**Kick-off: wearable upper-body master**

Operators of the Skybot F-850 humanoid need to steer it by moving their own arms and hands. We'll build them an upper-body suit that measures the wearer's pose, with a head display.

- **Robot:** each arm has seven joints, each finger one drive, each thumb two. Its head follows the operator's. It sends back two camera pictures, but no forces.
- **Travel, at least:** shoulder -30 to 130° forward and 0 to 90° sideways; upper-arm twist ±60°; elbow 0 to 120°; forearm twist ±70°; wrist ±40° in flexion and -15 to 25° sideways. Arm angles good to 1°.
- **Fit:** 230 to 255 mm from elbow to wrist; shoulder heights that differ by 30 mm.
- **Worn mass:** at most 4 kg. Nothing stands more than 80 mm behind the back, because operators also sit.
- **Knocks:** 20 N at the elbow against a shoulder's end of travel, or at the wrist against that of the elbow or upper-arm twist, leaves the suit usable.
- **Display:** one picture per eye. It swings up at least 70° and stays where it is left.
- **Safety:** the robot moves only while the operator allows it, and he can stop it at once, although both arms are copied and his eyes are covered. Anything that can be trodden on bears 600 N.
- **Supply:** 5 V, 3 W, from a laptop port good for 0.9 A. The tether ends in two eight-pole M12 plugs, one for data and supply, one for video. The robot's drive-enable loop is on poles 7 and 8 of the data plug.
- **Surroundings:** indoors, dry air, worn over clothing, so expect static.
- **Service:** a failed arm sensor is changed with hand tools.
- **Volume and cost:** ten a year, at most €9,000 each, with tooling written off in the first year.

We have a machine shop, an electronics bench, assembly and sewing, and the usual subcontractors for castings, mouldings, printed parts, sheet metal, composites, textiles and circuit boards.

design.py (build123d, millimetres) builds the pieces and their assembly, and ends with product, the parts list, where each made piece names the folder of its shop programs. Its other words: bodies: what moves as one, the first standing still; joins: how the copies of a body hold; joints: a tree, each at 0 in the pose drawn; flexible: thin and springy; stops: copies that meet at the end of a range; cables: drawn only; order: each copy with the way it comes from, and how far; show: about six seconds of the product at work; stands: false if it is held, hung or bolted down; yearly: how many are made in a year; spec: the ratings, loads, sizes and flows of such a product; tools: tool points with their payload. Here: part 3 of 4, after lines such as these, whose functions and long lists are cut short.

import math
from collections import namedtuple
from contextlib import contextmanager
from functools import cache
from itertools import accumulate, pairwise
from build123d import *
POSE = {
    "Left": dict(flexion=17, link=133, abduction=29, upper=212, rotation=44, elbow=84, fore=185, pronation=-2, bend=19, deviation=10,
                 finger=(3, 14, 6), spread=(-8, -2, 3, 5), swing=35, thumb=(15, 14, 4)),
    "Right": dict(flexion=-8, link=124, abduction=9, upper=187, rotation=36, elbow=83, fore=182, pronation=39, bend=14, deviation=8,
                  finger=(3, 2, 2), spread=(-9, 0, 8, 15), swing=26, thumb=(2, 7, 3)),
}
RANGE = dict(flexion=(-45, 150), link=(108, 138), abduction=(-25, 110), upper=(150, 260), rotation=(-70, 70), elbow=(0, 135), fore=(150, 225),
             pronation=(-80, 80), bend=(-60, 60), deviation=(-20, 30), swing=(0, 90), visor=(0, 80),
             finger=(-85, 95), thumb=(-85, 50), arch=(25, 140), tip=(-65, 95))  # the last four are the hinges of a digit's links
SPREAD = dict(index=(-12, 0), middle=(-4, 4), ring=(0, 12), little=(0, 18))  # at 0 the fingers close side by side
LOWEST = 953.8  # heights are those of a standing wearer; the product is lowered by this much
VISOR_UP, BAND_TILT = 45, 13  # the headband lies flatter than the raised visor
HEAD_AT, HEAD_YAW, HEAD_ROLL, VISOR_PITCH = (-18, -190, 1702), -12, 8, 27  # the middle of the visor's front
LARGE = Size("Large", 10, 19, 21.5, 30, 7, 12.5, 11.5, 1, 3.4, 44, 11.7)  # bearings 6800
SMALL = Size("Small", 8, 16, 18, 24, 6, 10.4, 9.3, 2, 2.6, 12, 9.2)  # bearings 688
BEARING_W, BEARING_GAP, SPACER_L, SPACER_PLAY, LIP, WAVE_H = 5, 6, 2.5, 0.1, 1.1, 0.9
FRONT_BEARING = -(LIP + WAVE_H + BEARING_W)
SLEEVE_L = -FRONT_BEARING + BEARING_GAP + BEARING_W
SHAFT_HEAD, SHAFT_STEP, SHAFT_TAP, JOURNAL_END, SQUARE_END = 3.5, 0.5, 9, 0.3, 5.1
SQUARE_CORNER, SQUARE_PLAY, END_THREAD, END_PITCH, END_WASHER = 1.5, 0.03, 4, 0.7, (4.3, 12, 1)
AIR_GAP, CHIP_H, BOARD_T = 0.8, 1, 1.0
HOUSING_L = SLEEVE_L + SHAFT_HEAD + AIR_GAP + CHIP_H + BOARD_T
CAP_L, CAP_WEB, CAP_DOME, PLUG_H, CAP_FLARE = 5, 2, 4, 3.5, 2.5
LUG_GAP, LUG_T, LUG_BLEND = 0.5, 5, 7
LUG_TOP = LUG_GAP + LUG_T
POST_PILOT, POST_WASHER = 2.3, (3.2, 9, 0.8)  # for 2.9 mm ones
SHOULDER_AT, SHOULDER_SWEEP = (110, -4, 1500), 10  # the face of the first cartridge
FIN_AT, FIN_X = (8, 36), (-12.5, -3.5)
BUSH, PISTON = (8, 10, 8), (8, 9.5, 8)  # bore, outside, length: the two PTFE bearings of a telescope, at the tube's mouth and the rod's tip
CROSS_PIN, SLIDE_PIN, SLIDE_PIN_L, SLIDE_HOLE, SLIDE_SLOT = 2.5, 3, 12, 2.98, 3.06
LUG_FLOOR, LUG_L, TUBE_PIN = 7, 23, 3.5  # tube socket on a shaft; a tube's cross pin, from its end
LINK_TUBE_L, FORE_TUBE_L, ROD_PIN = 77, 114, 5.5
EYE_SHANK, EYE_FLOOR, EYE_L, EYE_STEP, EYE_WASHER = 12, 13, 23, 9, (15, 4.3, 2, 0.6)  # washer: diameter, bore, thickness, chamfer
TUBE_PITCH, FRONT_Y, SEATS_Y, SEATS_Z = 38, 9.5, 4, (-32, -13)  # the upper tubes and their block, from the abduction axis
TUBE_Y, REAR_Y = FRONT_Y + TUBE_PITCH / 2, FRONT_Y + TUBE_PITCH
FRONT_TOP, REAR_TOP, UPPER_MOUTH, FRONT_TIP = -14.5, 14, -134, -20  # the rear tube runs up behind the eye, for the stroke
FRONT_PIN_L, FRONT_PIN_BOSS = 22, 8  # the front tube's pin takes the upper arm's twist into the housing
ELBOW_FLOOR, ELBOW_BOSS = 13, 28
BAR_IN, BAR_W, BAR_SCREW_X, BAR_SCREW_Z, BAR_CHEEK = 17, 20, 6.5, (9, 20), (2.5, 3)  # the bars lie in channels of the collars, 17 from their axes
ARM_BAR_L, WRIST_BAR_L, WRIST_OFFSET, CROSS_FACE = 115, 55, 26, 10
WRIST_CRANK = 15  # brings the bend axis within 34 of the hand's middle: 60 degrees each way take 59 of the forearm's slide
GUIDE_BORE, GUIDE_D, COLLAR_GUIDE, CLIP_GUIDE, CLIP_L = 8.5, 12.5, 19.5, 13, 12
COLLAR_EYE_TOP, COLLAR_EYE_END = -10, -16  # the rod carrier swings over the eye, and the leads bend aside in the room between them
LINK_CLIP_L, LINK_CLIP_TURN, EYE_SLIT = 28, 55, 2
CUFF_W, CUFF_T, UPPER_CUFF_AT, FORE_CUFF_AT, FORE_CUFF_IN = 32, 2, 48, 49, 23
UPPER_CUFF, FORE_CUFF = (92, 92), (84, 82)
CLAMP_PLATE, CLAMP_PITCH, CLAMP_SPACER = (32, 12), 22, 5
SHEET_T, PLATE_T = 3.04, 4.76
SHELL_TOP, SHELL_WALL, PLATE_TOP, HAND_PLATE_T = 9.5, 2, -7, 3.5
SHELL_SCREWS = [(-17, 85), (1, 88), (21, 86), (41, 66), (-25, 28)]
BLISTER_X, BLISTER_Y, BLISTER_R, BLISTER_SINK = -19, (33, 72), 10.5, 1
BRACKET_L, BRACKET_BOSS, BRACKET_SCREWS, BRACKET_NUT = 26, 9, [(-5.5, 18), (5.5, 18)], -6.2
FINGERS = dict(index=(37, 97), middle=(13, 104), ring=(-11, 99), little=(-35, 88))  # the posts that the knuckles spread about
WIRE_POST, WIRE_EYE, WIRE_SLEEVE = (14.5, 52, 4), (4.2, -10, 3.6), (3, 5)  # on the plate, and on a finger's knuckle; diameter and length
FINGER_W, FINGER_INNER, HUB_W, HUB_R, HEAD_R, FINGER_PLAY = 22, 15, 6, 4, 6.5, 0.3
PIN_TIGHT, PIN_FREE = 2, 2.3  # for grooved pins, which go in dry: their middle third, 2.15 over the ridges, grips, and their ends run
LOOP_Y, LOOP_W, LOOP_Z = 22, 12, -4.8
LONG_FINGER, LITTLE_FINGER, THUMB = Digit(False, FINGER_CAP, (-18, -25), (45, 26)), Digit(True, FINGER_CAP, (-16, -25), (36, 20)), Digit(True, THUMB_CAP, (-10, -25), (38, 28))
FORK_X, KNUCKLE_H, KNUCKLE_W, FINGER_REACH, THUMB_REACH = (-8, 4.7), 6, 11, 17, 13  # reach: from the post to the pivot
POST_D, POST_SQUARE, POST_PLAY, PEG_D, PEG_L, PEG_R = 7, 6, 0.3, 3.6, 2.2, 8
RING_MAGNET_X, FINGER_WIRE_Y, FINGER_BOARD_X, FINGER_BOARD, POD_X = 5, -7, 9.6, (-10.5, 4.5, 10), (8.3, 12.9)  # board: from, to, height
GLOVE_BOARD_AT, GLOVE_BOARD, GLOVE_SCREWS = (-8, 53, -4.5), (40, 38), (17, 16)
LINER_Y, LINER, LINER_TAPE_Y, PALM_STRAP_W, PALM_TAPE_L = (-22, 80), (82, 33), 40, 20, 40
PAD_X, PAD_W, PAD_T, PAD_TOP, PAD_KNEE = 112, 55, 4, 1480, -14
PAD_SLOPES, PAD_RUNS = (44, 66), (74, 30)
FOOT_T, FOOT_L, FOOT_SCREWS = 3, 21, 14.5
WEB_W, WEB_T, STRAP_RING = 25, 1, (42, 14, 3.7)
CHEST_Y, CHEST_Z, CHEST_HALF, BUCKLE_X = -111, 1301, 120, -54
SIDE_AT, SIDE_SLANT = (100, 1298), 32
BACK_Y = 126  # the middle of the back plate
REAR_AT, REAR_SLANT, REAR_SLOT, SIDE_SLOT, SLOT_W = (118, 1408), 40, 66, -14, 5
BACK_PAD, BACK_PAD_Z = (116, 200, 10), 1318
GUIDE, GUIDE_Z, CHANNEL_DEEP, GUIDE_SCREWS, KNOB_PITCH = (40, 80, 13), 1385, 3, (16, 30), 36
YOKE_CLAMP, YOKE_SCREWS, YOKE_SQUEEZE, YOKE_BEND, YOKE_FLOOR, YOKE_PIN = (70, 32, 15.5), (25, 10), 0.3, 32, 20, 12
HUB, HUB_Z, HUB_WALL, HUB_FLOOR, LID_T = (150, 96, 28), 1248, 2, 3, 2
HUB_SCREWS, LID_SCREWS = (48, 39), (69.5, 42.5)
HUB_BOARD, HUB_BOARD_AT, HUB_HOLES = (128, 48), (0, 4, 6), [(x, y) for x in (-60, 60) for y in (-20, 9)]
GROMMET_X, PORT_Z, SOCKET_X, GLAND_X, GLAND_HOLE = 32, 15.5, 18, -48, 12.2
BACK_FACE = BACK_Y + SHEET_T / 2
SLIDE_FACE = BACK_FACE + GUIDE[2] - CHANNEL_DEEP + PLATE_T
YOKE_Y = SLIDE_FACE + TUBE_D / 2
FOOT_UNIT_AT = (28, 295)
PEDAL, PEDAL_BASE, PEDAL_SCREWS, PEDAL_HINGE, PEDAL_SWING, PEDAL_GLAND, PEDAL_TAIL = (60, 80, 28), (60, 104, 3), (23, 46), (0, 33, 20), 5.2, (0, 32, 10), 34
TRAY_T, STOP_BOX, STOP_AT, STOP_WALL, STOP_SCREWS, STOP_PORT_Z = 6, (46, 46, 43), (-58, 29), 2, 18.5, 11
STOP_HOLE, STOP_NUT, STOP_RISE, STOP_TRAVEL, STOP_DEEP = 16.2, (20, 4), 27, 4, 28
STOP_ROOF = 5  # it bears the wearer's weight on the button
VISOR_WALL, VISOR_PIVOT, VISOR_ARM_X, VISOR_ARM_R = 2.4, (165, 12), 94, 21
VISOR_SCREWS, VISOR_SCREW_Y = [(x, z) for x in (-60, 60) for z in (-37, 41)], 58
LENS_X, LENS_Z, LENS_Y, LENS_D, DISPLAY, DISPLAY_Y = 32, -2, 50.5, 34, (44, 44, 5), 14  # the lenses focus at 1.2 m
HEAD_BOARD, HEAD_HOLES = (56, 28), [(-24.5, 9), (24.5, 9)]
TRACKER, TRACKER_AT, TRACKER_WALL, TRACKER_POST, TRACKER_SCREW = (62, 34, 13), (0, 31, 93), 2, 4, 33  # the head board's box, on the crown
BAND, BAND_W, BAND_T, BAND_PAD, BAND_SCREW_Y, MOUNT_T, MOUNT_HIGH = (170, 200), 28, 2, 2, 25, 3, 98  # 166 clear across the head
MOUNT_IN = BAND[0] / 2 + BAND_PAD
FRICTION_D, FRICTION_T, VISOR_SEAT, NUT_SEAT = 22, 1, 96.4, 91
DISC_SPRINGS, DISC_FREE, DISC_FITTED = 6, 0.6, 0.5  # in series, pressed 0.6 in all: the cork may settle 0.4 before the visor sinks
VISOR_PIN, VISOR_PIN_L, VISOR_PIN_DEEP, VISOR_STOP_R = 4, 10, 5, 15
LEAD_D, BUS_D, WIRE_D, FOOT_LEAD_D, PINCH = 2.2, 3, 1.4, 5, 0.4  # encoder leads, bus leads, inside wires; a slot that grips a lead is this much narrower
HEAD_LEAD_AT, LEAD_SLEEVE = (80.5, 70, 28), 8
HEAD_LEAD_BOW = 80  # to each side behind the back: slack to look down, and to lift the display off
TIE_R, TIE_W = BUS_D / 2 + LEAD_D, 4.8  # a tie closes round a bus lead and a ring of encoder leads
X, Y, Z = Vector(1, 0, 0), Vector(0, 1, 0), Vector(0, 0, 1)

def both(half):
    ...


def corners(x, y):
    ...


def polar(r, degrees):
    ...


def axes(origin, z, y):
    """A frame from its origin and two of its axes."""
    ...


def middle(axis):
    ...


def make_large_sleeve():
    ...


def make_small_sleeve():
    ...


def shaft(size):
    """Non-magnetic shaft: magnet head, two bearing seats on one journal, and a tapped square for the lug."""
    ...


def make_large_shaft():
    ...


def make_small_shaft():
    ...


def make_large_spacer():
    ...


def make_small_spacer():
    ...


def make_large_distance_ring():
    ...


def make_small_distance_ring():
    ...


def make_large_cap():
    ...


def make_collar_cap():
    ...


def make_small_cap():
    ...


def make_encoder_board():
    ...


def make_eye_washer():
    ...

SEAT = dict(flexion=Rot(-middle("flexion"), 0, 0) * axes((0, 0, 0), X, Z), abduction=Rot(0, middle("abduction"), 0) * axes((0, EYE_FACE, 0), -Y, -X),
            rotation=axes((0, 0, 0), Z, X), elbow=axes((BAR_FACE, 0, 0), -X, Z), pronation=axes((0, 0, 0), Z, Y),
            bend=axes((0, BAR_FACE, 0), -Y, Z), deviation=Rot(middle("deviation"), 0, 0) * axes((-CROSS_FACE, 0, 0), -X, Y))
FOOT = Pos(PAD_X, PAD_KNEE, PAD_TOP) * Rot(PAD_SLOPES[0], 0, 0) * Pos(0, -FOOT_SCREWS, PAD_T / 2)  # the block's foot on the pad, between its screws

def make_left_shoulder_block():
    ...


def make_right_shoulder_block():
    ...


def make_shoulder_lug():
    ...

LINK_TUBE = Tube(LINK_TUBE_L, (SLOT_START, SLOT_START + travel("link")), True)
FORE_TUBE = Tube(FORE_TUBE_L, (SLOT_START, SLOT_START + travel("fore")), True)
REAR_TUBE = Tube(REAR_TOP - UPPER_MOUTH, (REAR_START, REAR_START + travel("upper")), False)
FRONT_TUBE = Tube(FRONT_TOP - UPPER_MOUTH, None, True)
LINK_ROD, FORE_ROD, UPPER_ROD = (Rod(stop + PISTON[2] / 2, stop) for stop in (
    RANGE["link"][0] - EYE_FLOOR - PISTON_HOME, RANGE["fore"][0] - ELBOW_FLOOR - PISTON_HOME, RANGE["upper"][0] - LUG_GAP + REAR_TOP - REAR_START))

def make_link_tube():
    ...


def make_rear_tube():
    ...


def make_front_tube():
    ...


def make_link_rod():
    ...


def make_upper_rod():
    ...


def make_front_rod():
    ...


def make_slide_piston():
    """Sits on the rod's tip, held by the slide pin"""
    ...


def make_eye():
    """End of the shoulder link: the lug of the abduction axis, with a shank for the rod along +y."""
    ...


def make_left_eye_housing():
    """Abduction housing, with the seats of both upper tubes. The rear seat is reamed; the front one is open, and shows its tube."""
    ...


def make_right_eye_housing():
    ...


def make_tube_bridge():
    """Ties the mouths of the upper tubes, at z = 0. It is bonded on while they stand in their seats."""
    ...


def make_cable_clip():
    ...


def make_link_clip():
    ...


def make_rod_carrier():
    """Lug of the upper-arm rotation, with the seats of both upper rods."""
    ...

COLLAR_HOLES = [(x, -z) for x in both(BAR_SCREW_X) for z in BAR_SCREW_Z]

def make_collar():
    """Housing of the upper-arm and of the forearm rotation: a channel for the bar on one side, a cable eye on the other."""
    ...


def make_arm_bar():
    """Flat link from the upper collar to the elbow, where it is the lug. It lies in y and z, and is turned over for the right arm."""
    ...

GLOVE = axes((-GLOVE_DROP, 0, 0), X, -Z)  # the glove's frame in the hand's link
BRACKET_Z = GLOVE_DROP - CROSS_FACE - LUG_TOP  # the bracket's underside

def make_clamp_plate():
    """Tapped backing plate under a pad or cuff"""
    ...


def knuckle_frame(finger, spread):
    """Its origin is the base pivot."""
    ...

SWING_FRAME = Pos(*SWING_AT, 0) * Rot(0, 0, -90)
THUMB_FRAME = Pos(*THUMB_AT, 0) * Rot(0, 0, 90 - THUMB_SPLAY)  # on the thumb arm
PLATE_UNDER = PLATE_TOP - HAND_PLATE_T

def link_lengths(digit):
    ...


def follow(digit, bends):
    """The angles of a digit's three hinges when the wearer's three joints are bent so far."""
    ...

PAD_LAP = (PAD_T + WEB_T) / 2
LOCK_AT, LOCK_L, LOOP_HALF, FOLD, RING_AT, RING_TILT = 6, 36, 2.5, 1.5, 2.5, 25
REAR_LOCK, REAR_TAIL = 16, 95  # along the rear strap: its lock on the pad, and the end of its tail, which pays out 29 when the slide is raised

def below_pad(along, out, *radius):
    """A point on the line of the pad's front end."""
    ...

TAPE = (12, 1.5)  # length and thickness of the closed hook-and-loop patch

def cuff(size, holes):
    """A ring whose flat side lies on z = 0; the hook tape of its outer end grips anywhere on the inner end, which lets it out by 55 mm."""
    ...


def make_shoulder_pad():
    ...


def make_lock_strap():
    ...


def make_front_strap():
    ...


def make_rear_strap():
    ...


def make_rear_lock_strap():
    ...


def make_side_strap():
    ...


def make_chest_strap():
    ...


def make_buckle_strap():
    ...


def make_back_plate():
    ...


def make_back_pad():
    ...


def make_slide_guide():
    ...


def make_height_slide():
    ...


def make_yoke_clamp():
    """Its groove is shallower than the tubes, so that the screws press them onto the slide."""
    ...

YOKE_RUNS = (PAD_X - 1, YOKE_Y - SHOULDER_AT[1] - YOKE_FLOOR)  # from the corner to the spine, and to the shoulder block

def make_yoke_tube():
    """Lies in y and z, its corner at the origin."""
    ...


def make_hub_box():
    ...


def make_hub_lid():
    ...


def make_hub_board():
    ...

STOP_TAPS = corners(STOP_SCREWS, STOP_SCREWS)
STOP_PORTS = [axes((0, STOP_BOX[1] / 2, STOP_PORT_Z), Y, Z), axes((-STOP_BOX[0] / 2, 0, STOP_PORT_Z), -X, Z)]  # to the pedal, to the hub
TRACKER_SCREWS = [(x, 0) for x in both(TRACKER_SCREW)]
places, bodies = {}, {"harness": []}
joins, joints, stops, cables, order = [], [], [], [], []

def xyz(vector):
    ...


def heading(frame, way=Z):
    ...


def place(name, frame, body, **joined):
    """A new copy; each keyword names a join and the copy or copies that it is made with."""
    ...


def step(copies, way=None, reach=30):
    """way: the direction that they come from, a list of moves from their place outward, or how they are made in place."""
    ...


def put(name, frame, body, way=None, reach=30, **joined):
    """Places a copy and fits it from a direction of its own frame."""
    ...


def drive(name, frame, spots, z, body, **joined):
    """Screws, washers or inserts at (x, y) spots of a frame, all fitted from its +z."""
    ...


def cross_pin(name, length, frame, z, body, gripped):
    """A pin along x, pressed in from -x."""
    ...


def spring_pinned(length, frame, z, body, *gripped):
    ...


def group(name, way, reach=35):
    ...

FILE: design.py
def joint(name, on, at, axis, limits, now, between, kind="hinge", holds_by="load"):
    """The body that it moves has the joint's name."""
    joints.append({"name": name, "type": kind, "on": on, "moves": name, "at": xyz(at - Z * LOWEST), "axis": xyz(axis), "range": [v - now for v in limits], "holds_by": holds_by})
    stops.extend({"joint": name, "at": v - now, "between": between} for v in limits if between)


def only_after(name, moves):
    next(j for j in joints if j["name"] == name)["after"] = moves


class Side:
    """Turns the frames and vectors of the left side into its own."""

    def __init__(self, name):
        self.name, self.sign, self.pose = name, 1 if name == "Left" else -1, POSE[name]

    def vector(self, v):
        return Vector(self.sign * v.X, v.Y, v.Z)

    def __call__(self, frame):
        plane = Plane(frame)
        return Plane(self.vector(plane.origin), self.vector(plane.x_dir) * self.sign, self.vector(plane.z_dir)).location

    def body(self, link):
        return "harness" if link == "harness" else f"{self.name.lower()} {link}"

    def moves(self, **values):
        """From the pose as drawn to these values of its axes."""
        return {self.body(axis): value - self.pose[axis] for axis, value in values.items()}


SIDES = [Side(name) for name in POSE]


# ---------------------------------------------------------------- harness and back
BACK = axes((0, BACK_Y - SHEET_T / 2, 0), Y, Z)
HUB_FRAME = BACK * Pos(0, HUB_Z, SHEET_T)
HUB_BOARD_FRAME = HUB_FRAME * Pos(*HUB_BOARD_AT)


def hub_port(x):
    return HUB_FRAME * axes((x, -HUB[1] / 2, PORT_Z), -Y, Z)


def through_wall(name, nut, face, wall):
    put(name, face, "harness", Z)
    put(nut, face * Pos(0, 0, -wall) * Rot(180, 0, 0), "harness", Z, 22)


def fit_hub():
    box = put("Hub box", HUB_FRAME, "harness", Z)
    drive("Screw M3x6", HUB_FRAME, corners(*HUB_SCREWS), HUB_FLOOR, "harness")
    put("Hub board", HUB_BOARD_FRAME, "harness", Z)
    drive("Tapping screw", HUB_BOARD_FRAME, HUB_HOLES, 1.6, "harness")
    for x in both(GROMMET_X):
        put("Grommet", HUB_FRAME * axes((x, HUB[1] / 2, PORT_Z), Y, Z), "harness", Z, 12, snap=box)
    put("Lead sleeve", HUB_FRAME * axes((0, HUB[1] / 2 - 5, PORT_Z), Y, Z), "harness", Z, 12, press=box)
    for x in both(SOCKET_X):
        through_wall("Tether socket", "Socket nut", hub_port(x), HUB_WALL)
    through_wall("Cable gland", "Gland nut", hub_port(GLAND_X), HUB_WALL)
    put("Hub lid", HUB_FRAME * Pos(0, 0, HUB[2]), "harness", Z)
    drive("Tapping screw", HUB_FRAME, corners(*LID_SCREWS), HUB[2] + LID_T, "harness")


def fit_back():
    plate = put("Back plate", BACK, "harness")
    put("Back pad", BACK * Pos(0, BACK_PAD_Z, -BACK_PAD[2]), "harness", -Z, glue=plate)
    fit_hub()
    guide = BACK * Pos(0, GUIDE_Z, SHEET_T)
    put("Slide guide", guide, "harness", Z)
    drive("Cap screw M3x16", guide, corners(*GUIDE_SCREWS), GUIDE[2], "harness")
    floor = GUIDE[2] - CHANNEL_DEEP
    put("Height slide", guide * Pos(0, SHOULDER_AT[2] - GUIDE_Z, floor), "harness", Z)
    knobs = [(0, y) for y in both(KNOB_PITCH / 2)]
    drive("Washer M5", guide, knobs, floor + PLATE_T, "harness")
    drive("Star knob", guide, knobs, floor + PLATE_T + 1, "harness")
    tubes = [put("Yoke tube", side(YOKE), "harness", Y) for side in SIDES]
    clamp = axes((0, SLIDE_FACE + YOKE_SQUEEZE, SHOULDER_AT[2]), Y, Z)
    put("Yoke clamp", clamp, "harness", Z, clamp=tubes)
    drive("Cap screw M4x20", clamp, corners(*YOKE_SCREWS), YOKE_CLAMP[2], "harness")
    return plate, tubes


YOKE = axes((PAD_X, YOKE_Y, SHOULDER_AT[2]), -X, Y)


def upright(degrees):
    """A direction in the plane of the back."""
    way = polar(1, degrees)
    return Vector(way.X, 0, way.Y)


def fit_harness(plate):
    down, out = (Vector(0, *tuple(polar(1, PAD_SLOPES[1] + a))[:2]) for a in (180, 90))
    fronts = []
    for side in SIDES:
        line = side(Pos(PAD_X, 0, 0))
        pad = put("Shoulder pad", line, "harness", "threaded")
        rear = side(axes((REAR_AT[0], BACK_Y, REAR_AT[1]), Y, -upright(REAR_SLANT)))
        rear_lock = put("Ladder lock", rear * Pos(0, REAR_LOCK, PAD_LAP + LOOP_HALF), "harness", Z)
        put("Rear lock strap", rear, "harness", "threaded", sew=pad, tie=rear_lock)
        put("Rear strap", rear, "harness", "threaded", sew=pad, tie=[plate, rear_lock])
        keeper = put("Strap ring", line * axes((0, *below_pad(RING_AT, 0)), out, down) * Rot(-RING_TILT, 0, 0), "harness", Z)
        lock = put("Ladder lock", line * axes((0, *below_pad(LOCK_AT, 0)), out, down), "harness", Z)
        put("Lock strap", line, "harness", "threaded", sew=pad, tie=[keeper, lock])
        front = put("Front strap", line, "harness", "threaded", tie=lock)
        put("Side strap", side(axes((SIDE_AT[0], 0, SIDE_AT[1]), Y, upright(-SIDE_SLANT))), "harness", "threaded", sew=front, tie=plate)
        fronts.append(front)
    chest, buckle = axes((0, CHEST_Y, CHEST_Z), Y, X), axes((BUCKLE_X, CHEST_Y - 3, CHEST_Z), Y, Z)
    halves = [place(name, buckle, "harness") for name in ("Buckle socket", "Buckle plug")]
    step(halves, -Y)
    for name, half, front in zip(("Chest strap", "Buckle strap"), halves, fronts):
        put(name, chest, "harness", "threaded", sew=front, tie=half)


# ---------------------------------------------------------------- foot unit
# Both of the wearer's arms are copied and his eyes are covered, so he enables and stops the robot with a foot
FOOT_UNIT = Pos(*FOOT_UNIT_AT, LOWEST)
PEDAL_FRAME, STOP_FRAME = FOOT_UNIT * Pos(0, 0, TRAY_T), FOOT_UNIT * Pos(*STOP_AT, TRAY_T)


def fit_foot_unit():
    panel = STOP_FRAME * Pos(0, 0, STOP_BOX[2])
    with group("foot unit", Y, 60):
        put("Stop box", STOP_FRAME, "harness")
        for port in STOP_PORTS:
            through_wall("Cable gland", "Gland nut", STOP_FRAME * port, STOP_WALL)
        stop = [place("Stop body", panel, "harness"), place("Stop button", panel, "stop")]
        step(stop, Z)
        put("Stop nut", panel * Pos(0, 0, STOP_WALL - STOP_ROOF), "harness", -Z, 45)
        put("Stop contacts", panel, "harness", -Z, 45)
        put("Pedal tray", FOOT_UNIT, "harness", -Z)
        drive("Tapping screw", STOP_FRAME * Rot(180, 0, 0), STOP_TAPS, 2, "harness")
        pedal = [place("Pedal base", PEDAL_FRAME, "harness"), place("Enable pedal", PEDAL_FRAME, "enable")]
        step(pedal, Z)
        drive("Post washer", PEDAL_FRAME, corners(*PEDAL_SCREWS), PEDAL_BASE[2], "harness")
        drive("Post screw", PEDAL_FRAME, corners(*PEDAL_SCREWS), PEDAL_BASE[2] + POST_WASHER[2], "harness")
    joint("stop", "harness", panel.position, -Z, (0, STOP_TRAVEL), 0, None, "slide", stop)  # the springs and upper stops of both lie inside the units
    joint("enable", "harness", (PEDAL_FRAME * Pos(*PEDAL_HINGE)).position, X, (0, PEDAL_SWING), 0, None, holds_by=pedal)
    stops.extend({"joint": name, "at": end, "between": unit} for name, end, unit in (("stop", STOP_TRAVEL, stop), ("enable", PEDAL_SWING, pedal)))


# ---------------------------------------------------------------- arms
# Each axis: where it lies in the link before it, and its direction.
CHAIN = dict(flexion=((0, 0, 0), -X), link=((0, 0, 0), X), abduction=((0, 0, 0), -Y), upper=((0, TUBE_Y, 0), -Z), rotation=((0, 0, 0), -Z), elbow=((0, 0, -ARM_BAR_L), -X),
             fore=((0, 0, 0), -Z), pronation=((0, 0, 0), -Z), bend=((-WRIST_CRANK, 0, -WRIST_BAR_L), Y), deviation=((WRIST_CRANK, 0, -WRIST_OFFSET), X))
BEFORE = dict(zip(CHAIN, ["harness", *CHAIN]))
CARTRIDGE = dict(flexion=LARGE, abduction=SMALL, rotation=LARGE, elbow=LARGE, pronation=LARGE, bend=SMALL, deviation=SMALL)
CAP = dict(flexion="Large cap", abduction="Eye cap", rotation="Collar cap", elbow="Large cap", pronation="Collar cap", bend="Small cap", deviation="Small cap")
HOUSING_FIRST = ("flexion", "deviation")  # elsewhere the lug is on the link before, and the housing turns


def link_frames(pose):
    frames = {"harness": Pos(*SHOULDER_AT) * Rot(0, 0, SHOULDER_SWEEP)}
    for axis, (at, way) in CHAIN.items():
        frames[axis] = frames[BEFORE[axis]] * Pos(*at) * (Rot if axis in CARTRIDGE else Pos)(*(way * pose[axis]))
    return frames


class Pivot:
    """An arm axis: a cartridge between a housing and a lug."""

    def __init__(self, side, axis):
        frames, (at, way) = link_frames(side.pose), CHAIN[axis]
        before, half = frames[BEFORE[axis]] * Pos(*at), way * middle(axis)
        self.side, self.axis, self.size, self.name = side, axis, CARTRIDGE[axis], side.body(axis)
        self.way = side.vector(heading(before, way)) * side.sign
        ends = [(side.body(BEFORE[axis]), before, before * Rot(*half)), (self.name, frames[axis], frames[axis] * Rot(*-half))]
        (self.fixed, seat, _), (self.turning, _, lug) = ends if axis in HOUSING_FIRST else ends[::-1]
        self.seat, self.lug, self.out = side(seat * SEAT[axis]), side(lug * SEAT[axis]), heading(side(seat * SEAT[axis]))

    def piece(self, name):
        return f"{self.size.name} {name}"

    def load(self, housing):
        """Everything is stacked on the upright shaft, and the sleeve goes over it."""
        shaft = put(self.piece("shaft"), self.lug, self.turning)
        put("Shaft magnet", self.lug * Pos(0, 0, -SLEEVE_L - SHAFT_HEAD), self.turning, -Z, 10, glue=shaft)
        outers = []
        for z in (-SLEEVE_L, FRONT_BEARING):
            outers.append(place(self.piece("outer ring"), self.seat * Pos(0, 0, z), self.fixed))
            step([outers[-1], place(self.piece("inner ring"), self.lug * Pos(0, 0, z), self.turning)], self.out)
            put(self.piece("spacer" if z == FRONT_BEARING else "distance ring"), self.lug * Pos(0, 0, z + BEARING_W), self.turning, Z, 22)
        put(self.piece("wave washer"), self.seat * Pos(0, 0, -LIP - WAVE_H), self.fixed, Z, 12)  # preloads the pair while the retaining compound cures
        self.sleeve = put(self.piece("sleeve"), self.seat, self.fixed, Z, glue=[*outers, housing])
        self.housing = housing

    def close(self):
        put("Encoder board", self.seat * Pos(0, 0, -HOUSING_L), self.fixed, -Z, 10, glue=self.housing)  # two dabs of silicone keep it from turning, and peel off
        put(CAP[self.axis], self.seat, self.fixed, -Z, 10)
        drive("Tapping screw", self.seat * Rot(180, 0, 0), [(x, 0) for x in both(self.size.screw_r)], HOUSING_L + CAP_WEB, self.fixed)

    def house(self, housing):
        with group(f"{self.name} cartridge", self.out):
            self.load(housing)
        self.close()

    def fasten(self, lug, washer="End washer", thick=END_WASHER[2]):
        """The screw clamps lug, spacer and both inner rings on the shaft's shoulder, all of metal.
        The lug goes on at the quarter turn at which the sensor gives nearest 1.65 V in mid-travel: its output then never wraps, and stays above 0.3 V."""
        put(washer, self.lug * Pos(0, 0, LUG_TOP), self.turning, Z, 22)
        put("End screw", self.lug * Pos(0, 0, LUG_TOP + thick), self.turning, Z, 22)
        joint(self.name, self.side.body(BEFORE[self.axis]), self.seat.position, self.way, RANGE[self.axis], self.side.pose[self.axis], [self.sleeve, lug])

class Arm:
    def __init__(self, side):
        self.side, self.frames = side, link_frames(side.pose)
        self.pivots = {axis: Pivot(side, axis) for axis in CARTRIDGE}

    def at(self, link, frame=Location()):
        return self.side(self.frames[link] * frame)

    def put(self, name, link, frame=Location(), way=None, reach=30, **joined):
        return put(name, self.at(link, frame), self.side.body(link), way, reach, **joined)

    def pinned_rod(self, name, link, floor, socket):
        copy = self.put(name, link, floor, Z, glue=socket)
        spring_pinned(12, self.at(link, floor), ROD_PIN, self.side.body(link), socket, copy)
        return copy

    def lug(self, name, pivot):
        copy = put(name, pivot.lug, pivot.turning, Z)
        pivot.fasten(copy)
        return copy

    def telescope(self, axis, name, sizes, link, end, inner_link, floor, rod_sizes, inner):
        """The bushed tube goes over the rod, the piston in at its open end, and the pin through slots, piston and rod; a punch drives it out again."""
        body, tip = self.side.body(inner_link), floor * Pos(0, 0, rod_sizes.stop)
        with group(f"{self.side.body(axis)} tube", heading(self.at(link, end), -Z), sizes.length):
            tube = self.put(name, link, end)
            self.put("Slide bush", link, end * Pos(0, 0, sizes.length - BUSH[2]), Z, 12, press=tube)
        self.put("Slide piston", inner_link, tip * Pos(0, 0, -PISTON[2] / 2), Z, sizes.length)
        pin = put("Slide pin", self.at(inner_link, tip) * axes((0, -SLIDE_PIN_L / 2, 0), Y, Z), body, Z, 16, press=inner)
        joint(self.side.body(axis), self.side.body(BEFORE[axis]), self.at(inner_link, tip).position, self.side.vector(heading(self.frames[axis], CHAIN[axis][1])),
              RANGE[axis], self.side.pose[axis], [pin, tube], "slide")
        return tube

    def collar(self, pivot):
        copy = put("Collar", pivot.seat, pivot.fixed)
        drive("Insert M3", self.pad(pivot), COLLAR_HOLES, 0, pivot.fixed, press=copy)
        pivot.house(copy)

    def pad(self, pivot):
        return pivot.seat * axes((0, -BAR_IN, 0), -Y, Z)

    def bar(self, name, frame, pivot):
        copy = place(name, frame, pivot.fixed)
        step([copy], heading(self.pad(pivot)))
        drive("Screw M3x10", self.pad(pivot), COLLAR_HOLES, LUG_T, pivot.fixed)
        return copy

    def cuff(self, name, link, face, size, turn):
        """face: the side of its carrier, with z pointing away from the arm."""
        body, frame = self.side.body(link), self.at(link, face)
        cuff = put(name, frame * Pos(0, 0, -CUFF_T / 2), body, -Z)
        put("Cuff tape", frame * Pos(0, 0, -size[1] - CUFF_T - TAPE[1] / 2), body, X, 40, sew=cuff)
        drive("Cuff spacer", frame * Rot(0, 0, turn) * Rot(180, 0, 0), CLAMP_HOLES, 0, body)  # the screws clamp through these, not through the cloth
        put("Clamp plate", frame * Rot(0, 0, turn) * Pos(0, 0, -CUFF_T - SHEET_T), body, -Z, 12)
        drive("Screw M3x10", frame * Rot(0, 0, turn), CLAMP_HOLES, LUG_T, body)

    def fit_shoulder(self, yoke):
        side, flexion, abduction = self.side, self.pivots["flexion"], self.pivots["abduction"]
        block = put(f"{side.name} shoulder block", side(Pos(*SHOULDER_AT)), "harness", -Y, 40, glue=yoke)
        spring_pinned(18, side(YOKE) * Pos(0, YOKE_PIN - YOKE_RUNS[1], 0), 0, "harness", block, yoke)
        drive("Pad spacer", side(FOOT) * Rot(180, 0, 0), CLAMP_HOLES, 0, "harness")
        put("Clamp plate", side(FOOT * Pos(0, 0, -PAD_T - SHEET_T)), "harness", -Z, 12)
        drive("Screw M3x10", side(FOOT), CLAMP_HOLES, FOOT_T, "harness")
        with group(f"{flexion.name} cartridge", flexion.out, 45):
            flexion.load(block)
            lug = self.lug("Shoulder lug", flexion)
            with group(side.body("link"), flexion.out):
                eye, floor = put(f"{side.name} eye", abduction.lug, abduction.turning), axes((-EYE_FLOOR, 0, 0), -X, Z)
                inner = self.pinned_rod("Link rod", "link", floor, eye)
                tube = self.telescope("link", "Link tube", LINK_TUBE, "flexion", axes((LUG_FLOOR, 0, 0), X, Z), "link", floor, LINK_ROD, inner)
            spring_pinned(16, flexion.lug, LUG_FLOOR + TUBE_PIN, flexion.turning, lug, tube)
        flexion.close()
        self.put("Link clip", "flexion", LINK_GUIDE, Y, 20, glue=tube)
        with group(abduction.name, -abduction.out):
            housing = self.put(f"{side.name} eye housing", "abduction")
            abduction.house(housing)
        abduction.fasten(eye, "Eye washer", EYE_WASHER[2])
        return housing

    def fit_upper_arm(self, housing):
        """Only the front tube is pinned in its seat: with that pin out, the whole telescope comes off."""
        side, rotation = self.side, self.pivots["rotation"]
        floors = [Pos(0, y, LUG_GAP) for y in both(TUBE_PITCH / 2)]
        front_end, rear_end = axes((0, FRONT_Y, FRONT_TOP), -Z, -Y), axes((0, REAR_Y, REAR_TOP), -Z, -Y)
        with group(rotation.name, -rotation.out, 60):
            self.collar(rotation)
            carrier = self.lug("Rod carrier", rotation)
            _, inner = (self.pinned_rod(name, "upper", floor, carrier) for name, floor in zip(("Front rod", "Upper rod"), floors))
            bridge = self.put("Tube bridge", "abduction", Pos(0, 0, UPPER_MOUTH), Z, UPPER_ROD.length)
            front = self.put("Front tube", "abduction", front_end, -Z, FRONT_TUBE.length, glue=bridge)
            rear = self.telescope("upper", "Rear tube", REAR_TUBE, "abduction", rear_end, "upper", floors[1], UPPER_ROD, inner)
            joins.append([rear, bridge, "glue"])
            self.put("Cable clip", "abduction", UPPER_GUIDE, -Z, 70, glue=rear)
        spring_pinned(FRONT_PIN_L, self.at("abduction", front_end), TUBE_PIN, side.body("abduction"), housing, front)
        return self.bar("Arm bar", self.at("rotation", SEAT["rotation"] * Pos(0, -BAR_IN - LUG_T / 2, 0) * Rot(0, 0, 90)), rotation)

    def fit_forearm(self, bar):
        side, (elbow, pronation) = self.side, (self.pivots[axis] for axis in ("elbow", "pronation"))
        floor = axes((0, 0, -ELBOW_FLOOR), -Z, -Y)
        with group(elbow.name, -elbow.out):
            housing = put("Elbow housing", elbow.seat, elbow.fixed)
            elbow.house(housing)
            inner = self.put("Forearm rod", "elbow", floor, Z, glue=housing)
            carrier = self.put("Cuff carrier", "elbow", CUFF_CARRIER, -Z, FORE_ROD.length, glue=housing)
            spring_pinned(18, self.at("elbow", floor), ROD_PIN, elbow.name, housing, inner, carrier)
        elbow.fasten(bar)
        only_after(elbow.name, side.moves(rotation=0))  # the hand passes the chest
        only_after(side.body("abduction"), side.moves(flexion=100, rotation=0, elbow=20))  # the arm crosses in front of it
        self.cuff("Upper cuff", "rotation", axes((-BAR_IN - LUG_T, 0, -UPPER_CUFF_AT), X, Y), UPPER_CUFF, 0)
        self.cuff("Forearm cuff", "elbow", axes((-FORE_CUFF_IN, 0, -FORE_CUFF_AT), X, Y), FORE_CUFF, 90)
        tube = self.telescope("fore", "Forearm tube", FORE_TUBE, "fore", Pos(0, 0, LUG_FLOOR), "elbow", floor, FORE_ROD, inner)
        with group(pronation.name, -pronation.out):
            self.collar(pronation)
            lug = self.lug("Forearm lug", pronation)
        spring_pinned(16, pronation.lug, LUG_FLOOR + TUBE_PIN, pronation.turning, lug, tube)

    def fit_wrist(self):
        side, (pronation, bend, deviation) = self.side, (self.pivots[axis] for axis in ("pronation", "bend", "deviation"))
        bar = self.bar(f"{side.name} wrist bar", bend.lug, pronation)
        with group(bend.name, -bend.out):
            cross = self.put(f"{side.name} wrist cross", "bend")
            bend.house(cross)
            deviation.house(cross)
        bend.fasten(bar)
        deviation.fasten(self.put(f"{side.name} wrist bracket", "deviation", GLOVE, -Z, 12))


CLAMP_HOLES = [(x, 0) for x in both(CLAMP_PITCH / 2)]
LINK_GUIDE = Rot(-LINK_CLIP_TURN, 0, 0) * axes((LUG_FLOOR + LINK_TUBE_L - LINK_CLIP_L, 0, 0), X, Y)
UPPER_GUIDE = axes((0, REAR_Y, SEATS_Z[0]), -Z, Y)
CUFF_CARRIER = axes((0, 0, -FORE_CUFF_AT), Z, X)


# ---------------------------------------------------------------- gloves
def sensed_hinge(name, knuckle_name, link_name, on, frame, angle, limits):
    """A knuckle with its link, pin, magnet and board. The pin goes in dry, flush with the fork, and the magnet is bonded on its other end.
    Before the glue sets, the magnet is turned until the sensor gives 1.65 V in mid-travel: its output then never wraps, and stays above 0.3 V."""
    turned_to = frame * Rot(-angle, 0, 0)
    fork = put(knuckle_name, frame, on)
    link = put(link_name, turned_to, name, Y, 20)
    pin = cross_pin(f"Pin {PIN_TIGHT}", 16, turned_to, 0, name, link)
    put("Ring magnet", frame * axes((RING_MAGNET_X, 0, 0), X, Y), name, [Z * 3.3, Y * 12], glue=pin)
    put("Finger board", frame * FINGER_BOARD_FRAME, on, X, 18, glue=fork)
    joint(name, on, frame.position, heading(frame, -X), limits, angle, [link, fork])
    return fork, link, turned_to


FINGER_BOARD_FRAME = axes((FINGER_BOARD_X + BOARD_T, 0, 0), -X, -Z)
DIGITS = dict(index=LONG_FINGER, middle=LONG_FINGER, ring=LONG_FINGER, little=LITTLE_FINGER, thumb=THUMB)
HINGES = ("", " middle", " tip")


def kind_of(digit):
    return "thumb" if digit == "thumb" else "finger"


def hinge_moves(side, digit, angles):
    """From the pose as drawn to these angles of a digit's hinges."""
    return {side.body(digit + hinge): to - now for hinge, to, now in zip(HINGES, angles, follow(DIGITS[digit], side.pose[kind_of(digit)])) if to is not None}


def fit_digit(side, digit, on, frame):
    """Gives its knuckle."""
    sizes, kind, (name, second, third) = DIGITS[digit], kind_of(digit), (side.body(digit + hinge) for hinge in HINGES)
    angles, (base_length, middle_length) = follow(sizes, side.pose[kind]), link_lengths(sizes)
    with group(name, heading(frame), 14):
        fork, base, at = sensed_hinge(name, f"{kind.capitalize()} knuckle", "Short base link" if sizes.short else "Base link", on, frame, angles[0], RANGE[kind])
        if kind == "finger":
            put("Wire sleeve", frame * axes(Vector(WIRE_EYE) - X * WIRE_SLEEVE[1] / 2, X, Z), on, -Z, 10, glue=fork)
        at *= Pos(0, base_length, 0) * Rot(-angles[1], 0, 0)
        link = put("Short middle link" if sizes.short else "Middle link", at, second, heading(Rot(angles[1], 0, 0), Y), 20)
        cross_pin(f"Pin {PIN_TIGHT}", FINGER_W, at, 0, name, base)
        joint(second, name, at.position, heading(at, -X), RANGE["arch"], angles[1], [link, base])
        at *= Pos(0, middle_length, 0) * Rot(-angles[2], 0, 0)
        tip = put(sizes.cap.name, at, third, Y, 20)
        cross_pin(f"Pin {PIN_TIGHT}", FINGER_W, at, 0, third, tip)
        joint(third, second, at.position, heading(at, -X), RANGE["tip"], angles[2], [tip, link])
        put(sizes.cap.loop, at * Pos(0, LOOP_Y, 0) * Rot(0, 0, 90), third, "threaded")  # captive in the cap's tunnel
    return fork


def screw_post(frame, reach, play, body):
    top = PLATE_TOP + KNUCKLE_H + play
    put("Post washer", frame * Pos(0, -reach, top), body, Z, 14)
    put("Post screw", frame * Pos(0, -reach, top + POST_WASHER[2]), body, Z, 14)


def finger_frames(arm):
    return {finger: arm.at("deviation", GLOVE * knuckle_frame(finger, spread)) for finger, spread in zip(FINGERS, arm.side.pose["spread"])}


def thumb_frames(arm):
    """The swing knuckle's frame and the thumb knuckle's, in the hand's link."""
    return GLOVE * SWING_FRAME, GLOVE * SWING_FRAME * Rot(-arm.side.pose["swing"], 0, 0) * THUMB_FRAME


def fit_glove(arm):
    side, hand, glove = arm.side, arm.side.body("deviation"), arm.at("deviation", GLOVE)
    swing, thumb = (arm.at("deviation", frame) for frame in thumb_frames(arm))
    spread = dict(zip(FINGERS, side.pose["spread"]))

    def spots(points):
        return [(side.sign * x, y) for x, y in points]

    def on_hand(point, z=Z, y=Y):
        return arm.at("deviation", GLOVE * axes(point, z, y))

    with group(side.body("glove"), -heading(glove)):
        plate = put(f"{side.name} hand plate", glove, hand)
        for at in BRACKET_SCREWS:
            put("Nut M3", on_hand((*at, BRACKET_NUT), -Z), hand, Z, 8)
        put("Wire sleeve", on_hand(Vector(WIRE_POST) - X * WIRE_SLEEVE[1] / 2, X, Z), hand, Z, 8, glue=plate)
        for finger, frame in finger_frames(arm).items():
            name = side.body(f"{finger} spread")
            fork = fit_digit(side, finger, name, frame)
            screw_post(frame, FINGER_REACH, POST_PLAY, hand)
            joint(name, hand, (frame * Pos(0, -FINGER_REACH, PLATE_TOP)).position, heading(glove) * side.sign, SPREAD[finger], spread[finger], [fork, plate])
        with group(side.body("swing"), heading(glove), 14):
            sensed_hinge(side.body("swing"), "Swing knuckle", f"{side.name} thumb arm", hand, swing, side.pose["swing"], RANGE["swing"])
        screw_post(swing, THUMB_REACH, 0, hand)
        fit_digit(side, "thumb", side.body("swing"), thumb)
        screw_post(thumb, THUMB_REACH, 0, side.body("swing"))
        put("Glove board", on_hand(GLOVE_BOARD_AT), hand, Z)
        drive("Tapping screw", on_hand(GLOVE_BOARD_AT), corners(*GLOVE_SCREWS), 1.6, hand)
        put(f"{side.name} hand shell", glove, hand, Z)
        drive("Tapping screw", glove, spots(SHELL_SCREWS), SHELL_TOP - 2, hand)
        strap_at = on_hand((0, LINER_Y[1] - PALM_STRAP_W / 2, PLATE_UNDER + WEB_T / 2), Z, X)
        strap = put("Palm strap", strap_at, hand, "wound", glue=plate)
        put("Palm tape", strap_at * Pos(0, 0, -LINER[1] - 2.5 * WEB_T - TAPE[1] / 2), hand, X, sew=strap)
        tape = put("Liner tape", on_hand((GLOVE_BOARD_AT[0], LINER_TAPE_Y, PLATE_UNDER + TAPE[1] / 2)), hand, -Z, 10, glue=plate)
        put("Liner", on_hand((0, sum(LINER_Y) / 2, PLATE_UNDER - WEB_T / 2), Z, X), hand, "threaded", sew=tape)  # it pulls off its hook tape to be washed
    drive("Screw M3x20", glove, BRACKET_SCREWS, BRACKET_Z + LUG_T, hand)
    # Off the hand, a hinge reaches both its stops only with the rest of its chain, and its neighbours, out of the way.
    thumb_out = side.moves(swing=0)
    for digit in DIGITS:
        raised = RANGE[kind_of(digit)][0]
        only_after(side.body(digit), hinge_moves(side, digit, (None, RANGE["arch"][0], 0)) | thumb_out)
        only_after(side.body(f"{digit} middle"), hinge_moves(side, digit, (raised, None, RANGE["tip"][0])))
        only_after(side.body(f"{digit} tip"), hinge_moves(side, digit, (raised, RANGE["arch"][0], None)))
    for k, finger in enumerate(FINGERS):
        only_after(side.body(f"{finger} spread"), {side.body(f"{other} spread"): SPREAD[other][n > k] - spread[other] for n, other in enumerate(FINGERS) if n != k})


# ---------------------------------------------------------------- head display
VISOR = Pos(*HEAD_AT) * Rot(0, 0, HEAD_YAW) * Rot(0, HEAD_ROLL, 0) * Rot(-VISOR_PITCH, 0, 0)
TEMPLES = VISOR * Pos(0, *VISOR_PIVOT) * Rot(BAND_TILT, 0, 0)
TRACKER_FRAME = TEMPLES * Pos(*TRACKER_AT)  # the head's sensors ride on the band, and don't feel the visor being raised
HEAD_BOARD_FRAME = TRACKER_FRAME * Pos(0, 0, TRACKER_POST)


def fit_head():
    temples = [TEMPLES * axes((0, 0, 0), X * hand, Z) for hand in (-1, 1)]
    with group("head display", Z, 60):
        mount = put("Head mount", TEMPLES, "harness")
        put("Head board", HEAD_BOARD_FRAME, "harness", Z)
        drive("Tapping screw", HEAD_BOARD_FRAME, HEAD_HOLES, 1.6, "harness")
        put("Tracker lid", TRACKER_FRAME * Pos(0, 0, TRACKER[2]), "harness", Z)
        drive("Tapping screw", TRACKER_FRAME, TRACKER_SCREWS, TRACKER[2] + LID_T, "harness")
        put("Headband", TEMPLES, "harness", -Z, 50)
        for temple in temples:
            put("Lock nut", temple * Pos(0, 0, NUT_SEAT) * Rot(180, 0, 0), "harness", Z, 14)
            drive("Screw M3x6", temple, [(x, 0) for x in both(BAND_SCREW_Y)], MOUNT_IN + MOUNT_T, "harness")
            washer = put("Friction washer", temple * Pos(0, 0, VISOR_ARM_X - FRICTION_T), "harness", Z, 10)
        with group("visor", heading(VISOR, -Y), 150):
            frame = put("Face frame", VISOR, "visor")
            for x in both(LENS_X):
                put("Lens", VISOR * axes((x, LENS_Y, LENS_Z), Y, Z), "visor", Z, glue=frame)
                put("Display", VISOR * axes((x, DISPLAY_Y, LENS_Z), -Y, Z), "visor", Z, 12, glue=frame)
            for x in both(HEAD_LEAD_AT[0]):
                put("Lead sleeve", VISOR * axes(Vector(x, *HEAD_LEAD_AT[1:]) - Y * 4, Y, Z), "visor", Z, 14, glue=frame)
            put("Visor shell", VISOR, "visor", -Y, 80)
            drive("Tapping screw", VISOR * axes((0, 0, 0), Y, Z), VISOR_SCREWS, VISOR_SCREW_Y + 2, "visor")
            put("Face pad", VISOR * axes((0, 0, LENS_Z + 4), Y, X), "visor", Z, glue=frame)
        for hand, temple in zip((-1, 1), temples):
            pin = put("Visor pin", TEMPLES * axes((hand * (VISOR_ARM_X - FRICTION_T - VISOR_PIN_DEEP), -VISOR_STOP_R, 0), X * hand, Z), "harness", Z, 14, glue=mount)
            put("Washer M4", temple * Pos(0, 0, VISOR_SEAT), "harness", Z, 16)
            stack = temple * Pos(0, 0, VISOR_SEAT + 0.8)
            for k in range(DISC_SPRINGS):  # every other one is turned over
                put("Disc spring", stack * Pos(0, 0, (k + 0.5) * DISC_FITTED) * Rot(180 * (k + 1), 0, 0) * Pos(0, 0, -DISC_FREE / 2), "harness", Z if k % 2 else -Z, 16)
            put("Pivot screw", stack * Pos(0, 0, DISC_SPRINGS * DISC_FITTED), "harness", Z, 22)
    joint("visor", "harness", TEMPLES.position, heading(VISOR, -X), RANGE["visor"], VISOR_UP, [pin, frame], holds_by=[washer, frame])


ARMS = [Arm(side) for side in SIDES]

# ================================================================ cables
# Rails: 5 V, 0.56 A from a 0.9 A port of the laptop, through the data socket. In the hub, a linear regulator makes 3.3 V for its controller, 0.05 A,
# and a step-down converter behind a 0.25 A resettable fuse for each arm with its glove, 0.17 A at 3.3 V or 0.13 A from the 5 V; the controller reads both. The head has 5 V, 0.25 A behind a fuse of its own.
# Arm encoders (14): 3.3 V, ground and angle on a three-core lead each, to the hub's converter inputs. A broken lead reads 0 V, which is no angle.
# Gloves (2): 3.3 V, ground and RS-485 on a four-core lead each. Finger sensors (12): a three-core wire each, to the glove's converter inputs.
# Head: 5 V, ground, RS-485 and two video signals on one lead to the head board, which feeds each display on a three-core lead.
# Each RS-485 plug of hub, gloves and head has an SM712 TVS array to ground, and the hub's USB plug a TPD2E2U06.
# Head and trunk each have a gyro, an accelerometer and a compass; the common field keeps the head's yaw against the trunk from drifting.
# Foot unit: a four-core lead. The stop's first break contact and the pedal's make contact lie in series, in a loop that passes the hub as bare copper
# to poles 7 and 8 of the data socket: the robot's drives have power only while it is closed. The stop's second contact goes to the hub's controller.
# The data socket has USB on poles 1 to 4, and the video socket uses poles 4 to 6, so that a swapped tether does no harm.
Station = namedtuple("Station", "body point way")
LEADS = ("flexion", "abduction", "rotation", "elbow", "pronation", "bend", "deviation", "glove")
HUB_PLUGS = dict(zip(LEADS, [(x, y) for y in (12, 2) for x in (20, 28, 36, 44)]))  # on the hub board, for either hand
SOCKET_PLUG, FOOT_PLUG, HEAD_PLUG = (SOCKET_X, -19), (GLAND_X, -19), (0, 14)
GLOVE_PLUGS = dict(little=(-10.5, 12), ring=(-3.5, 12), middle=(3.5, 12), index=(10.5, 12), swing=(13, 1), thumb=(-13, 1))
DISPLAY_PLUG, HEAD_LEAD_PLUG = (12, -6), (0, 6)
TIES = ("inside", "shoulder", "tube", "loop", "crest", "sag")  # the first is too big for the grommet, and takes the pull off the hub's plugs
FAN = dict(eye=1.8, bow=3, bar=1.6, over=2)  # between their ties the leads spread apart


def station(body, frame, point, way):
    return Station(body, (frame * Pos(*point)).position, heading(frame, Vector(way).normalized()))


def cable(d, stations):
    cables.append({"d": d, "finish": "black rubber", "through": [[s.body, xyz(s.point - Z * LOWEST), xyz(s.way)] for s in stations]})


def bundle(stations, across):
    """The frames of a bundle along its stations, without twist."""
    frames = []
    for s in stations:
        across = (across - s.way * across.dot(s.way)).normalized()
        frames.append(Plane(s.point, across, s.way).location)
    return frames


def wire_arm(arm):
    side = arm.side

    def on(link, point, way, frame=Location()):
        s = station(side.body(link), arm.frames[link] * frame, point, way)
        return Station(s.body, side.vector(s.point), side.vector(s.way))

    def back(point, way):
        return Station("harness", side.vector(Vector(point)), side.vector(Vector(way).normalized()))

    def into(axis):
        pivot, z = arm.pivots[axis], -HOUSING_L - PLUG_H / 2
        return [station(pivot.fixed, pivot.seat, (0, y, z), (0, -1, 0)) for y in (pivot.size.housing / 2 + 2, 2)]

    # Between two eyes the bundle is at least 5% longer than the joints and the slide between them need at the ends of their travel.
    port, spare = Vector(GROMMET_X, BACK_FACE + PORT_Z, HUB_Z + HUB[1] / 2), {axis: RANGE[axis][1] - side.pose[axis] for axis in ("link", "upper")}
    trunk = dict(
        inside=back(port - Z * 8, Z), outside=back(port + Z * 6, Z), plate=back((50, 143, 1400), (0.2, -0.05, 1)), nape=back((62, 120, 1482), (0.1, -0.5, 0.9)),
        neck=back((72, 45, 1534), (0.15, -1, 0.2)), fin=on("harness", (FIN_X[0] - 3, *FIN_AT), X), fin_out=on("harness", (FIN_X[1] + 2, *FIN_AT), X),
        shoulder=on("harness", (26, 46, 18), (0.7, 0.3, -0.9)), link=on("flexion", (0, CLIP_GUIDE, -1), Z, LINK_GUIDE), link_out=on("flexion", (0, CLIP_GUIDE, LINK_CLIP_L + 1), Z, LINK_GUIDE),
        eye=on("link", (-18, 66 + spare["link"] / 2, 4), (0.4, 0.6, 0)), clip=on("abduction", (0, CLIP_GUIDE, -1), Z, UPPER_GUIDE), clip_out=on("abduction", (0, CLIP_GUIDE, CLIP_L + 1), Z, UPPER_GUIDE),
        bow=on("abduction", (42, 80 + 0.62 * spare["upper"], -112), (0.1, -0.25, -1)), tube=on("upper", (21, 14, 28), (0, -0.6, -1)),
        collar=on("rotation", (COLLAR_GUIDE, 0, COLLAR_EYE_TOP + 1), -Z), collar_out=on("rotation", (COLLAR_GUIDE, 0, COLLAR_EYE_END - 1), -Z), bar=on("rotation", (12, 25, -54), (-0.1, 0.2, -1)),
        loop=on("rotation", (24, -2, -86), (0.5, -0.8, -0.6)), over=on("elbow", (26, -22, -14), (-0.3, 0.35, -0.8)),
        carrier=on("elbow", (0, CLIP_GUIDE - 1, 7), -Z, CUFF_CARRIER), carrier_out=on("elbow", (0, CLIP_GUIDE - 1, -7), -Z, CUFF_CARRIER),
        crest=on("elbow", (8, -30, -86), -Z), sag=on("elbow", (31, 25, -128), (0.1, 0.3, -1)),
        wrist=on("pronation", (0, COLLAR_GUIDE, COLLAR_EYE_TOP + 1), -Z), wrist_out=on("pronation", (0, COLLAR_GUIDE, COLLAR_EYE_END - 1), -Z))
    frames = dict(zip(trunk, bundle(trunk.values(), X * side.sign)))
    # Each lead: the station at which it leaves the bundle, and its own way from there.
    branches = dict(
        flexion=("nape", [on("harness", (-24, 52, 26), (0, -1, 0))] + into("flexion")),
        abduction=("fin_out", [on("harness", (46, 22, 62), (1, 0.5, -0.1)), on("flexion", (72, 58, 24), (0.5, 0, -1))] + into("abduction")),
        rotation=("tube", [on("rotation", (30, 12, -8), (0.2, -0.2, -1))] + into("rotation")),
        elbow=("bar", [on("rotation", (4, 44, -84), (0.1, 0.7, -1)), on("elbow", (8, -2, 40), (0, 0.4, -0.9))] + into("elbow")),
        pronation=("sag", [on("pronation", (0, 36, -4), (0, 0.1, -1))] + into("pronation")),
        bend=("wrist_out", [on("pronation", (14, 26, -30), (1, 0.2, -0.2)), on("pronation", (25, 16, -30), (0, -1, 0)), on("pronation", (12, 7, -31), (-1, 0, 0))] + into("bend")),
        deviation=("wrist_out", [on("bend", (8, 38, -6), (0.15, 0.1, -1))] + into("deviation")),
        glove=("wrist_out", [on("bend", (-10, 50, -2), (-0.5, 0.1, -1)), *(on("deviation", (BLISTER_X, y, -2), Y, GLOVE) for y in (12, 20)),
                             on("deviation", (0, 4 - GLOVE_BOARD[1] / 2, 3), Y, GLOVE * Pos(*GLOVE_BOARD_AT))]))
    names = list(trunk)
    for k, lead in enumerate(LEADS):
        last, tail = branches[lead]
        x, y = HUB_PLUGS[lead]
        run = [station("harness", HUB_BOARD_FRAME, (-side.sign * x, y, 1.6), Z), station("harness", HUB_BOARD_FRAME, (-side.sign * (x + (GROMMET_X - x) / 3), y + 8, 11), (side.sign * (x - GROMMET_X), 16, 0))]
        for name in names[:names.index(last) + 1]:
            offset = polar((BUS_D + LEAD_D) / 2, side.sign * 360 * k / (len(LEADS) - 1)) * FAN.get(name, 1) * (lead != "glove")
            run += [station(trunk[name].body, frames[name], offset + Z * z, Z) for z in (both(TIE_W / 2) if name in TIES else [0])]
        cable(BUS_D if lead == "glove" else LEAD_D, run + tail)
    for name in TIES:
        put("Cable tie", frames[name], trunk[name].body, "tied")


def wire_glove(arm):
    side, hand = arm.side, arm.side.body("deviation")
    glove = arm.at("deviation", GLOVE)

    def on(point, way):
        return station(hand, glove, side.vector(Vector(point)), side.vector(Vector(way)))

    def sensor(body, frame, way=-X):
        return station(body, frame, (FINGER_BOARD_X, FINGER_WIRE_Y, WIRE_EYE[2]), way)

    def plug(name, source):
        x, y, z = Vector(GLOVE_BOARD_AT) + Vector(GLOVE_PLUGS[name]) + Z * 1.6
        way = (Vector(x, y) - Vector(source)).normalized()
        return [on(Vector(x, y, z + 7) - way * 6, way), on((x, y, z), -Z)]

    for finger, frame in finger_frames(arm).items():
        body = side.body(f"{finger} spread")
        eye = [station(body, frame, Vector(WIRE_EYE) - X * end, -X) for end in both(WIRE_SLEEVE[1] / 2)]
        cable(WIRE_D, [sensor(body, frame, -X - Y), *eye, station(body, frame, (-3, -FINGER_REACH, 5), -Y), *plug(finger, FINGERS[finger])])
    swing, thumb = (arm.at("deviation", frame) for frame in thumb_frames(arm))
    cable(WIRE_D, [sensor(hand, swing), station(hand, swing, (2, -12, 4), (-0.5, -0.85, 0)), *plug("swing", (16, 40))])
    cable(WIRE_D, [sensor(side.body("swing"), thumb), station(side.body("swing"), thumb, (3, -10, 14), (-0.2, -0.2, 1)),
                   on((50, 46, 28), (-1, 0.2, 0)), on((34, WIRE_POST[1], 11), (-0.5, 0, -1)), on(Vector(WIRE_POST) + X * 3, -X), on(Vector(WIRE_POST) - X * 3, -X)] + plug("thumb", (0, 50)))


def wire_hub():
    for x in both(SOCKET_X):
        cable(BUS_D, [station("harness", hub_port(x), (0, 0, -19), -Z), station("harness", HUB_BOARD_FRAME, (x, SOCKET_PLUG[1], 1.6), -Z)])


def wire_foot_unit():
    def through(port, *ends):
        return [station("harness", port, (0, 0, z), Z * math.copysign(1, ends[1] - ends[0])) for z in ends]

    to_pedal, to_hub = (STOP_FRAME * port for port in STOP_PORTS)
    cable(FOOT_LEAD_D, through(hub_port(GLAND_X), -10, 24) + [station("harness", to_hub, (0, 36, 60), -Y)] + through(to_hub, 24, -10))
    cable(FOOT_LEAD_D, [station("harness", PEDAL_FRAME, Vector(PEDAL_GLAND) + Y * PEDAL_TAIL, Y), station("harness", PEDAL_FRAME, (STOP_AT[0] / 2, 104, STOP_PORT_Z), -X)] + through(to_pedal, 24, -10))
    cable(BUS_D, [station("harness", hub_port(GLAND_X), (0, 0, -10), -Z), station("harness", HUB_BOARD_FRAME, (*FOOT_PLUG, 1.6), -Z)])
    for port, tab in ((to_pedal, (4.4, 7.4)), (to_hub, (-5.8, -6.6))):
        cable(WIRE_D, [station("harness", port, (0, 0, -10), -Z), Station("harness", (STOP_FRAME * Pos(*tab, STOP_PORT_Z)).position, heading(port, -Z))])


def wire_head():
    grip = TRACKER[2] - 4.4
    cable(BUS_D, [station("harness", HUB_BOARD_FRAME, (*HEAD_PLUG, 1.6), Z), station("harness", HUB_FRAME, (0, HUB[1] / 2 - 20, PORT_Z + 2), Y),
                  *(station("harness", HUB_FRAME, (0, HUB[1] / 2 + end, PORT_Z), Y) for end in both(6)),
                  station("harness", Location(), (HEAD_LEAD_BOW, 170, 1380), Z), station("harness", Location(), (-HEAD_LEAD_BOW, 170, 1460), Z), station("harness", TEMPLES, (0, 130, 44), (0, -0.5, 1)),
                  *(station("harness", TRACKER_FRAME, (0, TRACKER[1] / 2 - end, grip), -Y) for end in both(3)), station("harness", HEAD_BOARD_FRAME, (*HEAD_LEAD_PLUG, 1.6 + BUS_D / 2), -Y)])
    x, y, z = HEAD_LEAD_AT
    for hand in (-1, 1):  # down the arch to the temple, and forward inside the ear plate
        def on(frame, point, way, body="harness"):
            return station(body, frame, (hand * point[0], *point[1:]), (hand * way[0], *way[1:]))

        cable(BUS_D, [on(HEAD_BOARD_FRAME, (*DISPLAY_PLUG, 1.6 + BUS_D / 2), (0, -1, 0)), *(on(TRACKER_FRAME, (DISPLAY_PLUG[0], -TRACKER[1] / 2 - end, grip), (0, -1, 0)) for end in both(3)),
                      on(TEMPLES, (40, -2, 93), (1, -0.2, -0.4)), on(TEMPLES, (77, -4, 66), (0.7, -0.1, -1)), on(TEMPLES, (92, -14, 30), (0.05, -0.6, -1)),
                      on(TEMPLES, (89, -42, 6), (-0.3, -1, -0.3)), on(VISOR, (83, 98, 14), (-0.1, -1, 0.5), "visor"), *(on(VISOR, (x, y - end, z), (0, -1, 0), "visor") for end in both(5)),
                      on(VISOR, (66, 26, z), (-0.5, -1, -0.1), "visor"), on(VISOR, (LENS_X + 12, DISPLAY_Y - DISPLAY[2] / 2, LENS_Z + DISPLAY[1] / 2), (0, 0, -1), "visor")])


def build_up():
    plate, yokes = fit_back()
    fit_harness(plate)
    for arm, yoke in zip(ARMS, yokes):
        arm.fit_forearm(arm.fit_upper_arm(arm.fit_shoulder(yoke)))
        arm.fit_wrist()
        fit_glove(arm)
    fit_head()
    fit_foot_unit()
    for arm in ARMS:
        wire_arm(arm)
        wire_glove(arm)
    wire_hub()
    wire_foot_unit()
    wire_head()


build_up()


def copies(name, shape):
    return [frame * shape for frame in places[name]]


if __name__ == "__main__":
    assembly = Compound(children=[
        *copies("Back plate", make_back_plate()),  # Back plate
        *copies("Back pad", make_back_pad()),  # Back pad
        *copies("Slide guide", make_slide_guide()),  # Slide guide
        *copies("Height slide", make_height_slide()),  # Height slide
        *copies("Yoke tube", make_yoke_tube()),  # Yoke tube
        *copies("Yoke clamp", make_yoke_clamp()),  # Yoke clamp
        *copies("Hub box", make_hub_box()),  # Hub box
        *copies("Hub lid", make_hub_lid()),  # Hub lid
        *copies("Hub board", make_hub_board()),  # Hub board
        *copies("Shoulder pad", make_shoulder_pad()),  # Shoulder pad
        *copies("Rear strap", make_rear_strap()),  # Rear strap
        *copies("Rear lock strap", make_rear_lock_strap()),  # Rear lock strap
        *copies("Lock strap", make_lock_strap()),  # Lock strap
        *copies("Front strap", make_front_strap()),  # Front strap
        *copies("Side strap", make_side_strap()),  # Side strap
        *copies("Chest strap", make_chest_strap()),  # Chest strap
        *copies("Buckle strap", make_buckle_strap()),  # Buckle strap
        *copies("Clamp plate", make_clamp_plate()),  # Clamp plate

        *copies("Large sleeve", make_large_sleeve()),  # Large sleeve
        *copies("Small sleeve", make_small_sleeve()),  # Small sleeve
        *copies("Large shaft", make_large_shaft()),  # Large shaft
        *copies("Small shaft", make_small_shaft()),  # Small shaft
        *copies("Large spacer", make_large_spacer()),  # Large spacer
        *copies("Small spacer", make_small_spacer()),  # Small spacer
        *copies("Large distance ring", make_large_distance_ring()),  # Large distance ring
        *copies("Small distance ring", make_small_distance_ring()),  # Small distance ring
        *copies("Large cap", make_large_cap()),  # Large cap
        *copies("Collar cap", make_collar_cap()),  # Collar cap
        *copies("Small cap", make_small_cap()),  # Small cap
        *copies("Eye cap", make_small_cap()),  # Eye cap
        *copies("Encoder board", make_encoder_board()),  # Encoder board
        *copies("Left shoulder block", make_left_shoulder_block()),  # Left shoulder block
        *copies("Right shoulder block", make_right_shoulder_block()),  # Right shoulder block
        *copies("Shoulder lug", make_shoulder_lug()),  # Shoulder lug
        *copies("Link tube", make_link_tube()),  # Link tube
        *copies("Link rod", make_link_rod()),  # Link rod
        *copies("Cable clip", make_cable_clip()),  # Cable clip
        *copies("Link clip", make_link_clip()),  # Link clip
        *copies("Left eye", make_eye()),  # Left eye
        *copies("Right eye", make_eye()),  # Right eye
        *copies("Eye washer", make_eye_washer()),  # Eye washer
        *copies("Left eye housing", make_left_eye_housing()),  # Left eye housing
        *copies("Right eye housing", make_right_eye_housing()),  # Right eye housing
        *copies("Front tube", make_front_tube()),  # Front tube
        *copies("Rear tube", make_rear_tube()),  # Rear tube
        *copies("Tube bridge", make_tube_bridge()),  # Tube bridge
        *copies("Upper rod", make_upper_rod()),  # Upper rod
        *copies("Front rod", make_front_rod()),  # Front rod
        *copies("Slide piston", make_slide_piston()),  # Slide piston
        *copies("Rod carrier", make_rod_carrier()),  # Rod carrier
        *copies("Collar", make_collar()),  # Collar
        *copies("Arm bar", make_arm_bar()),  # Arm bar
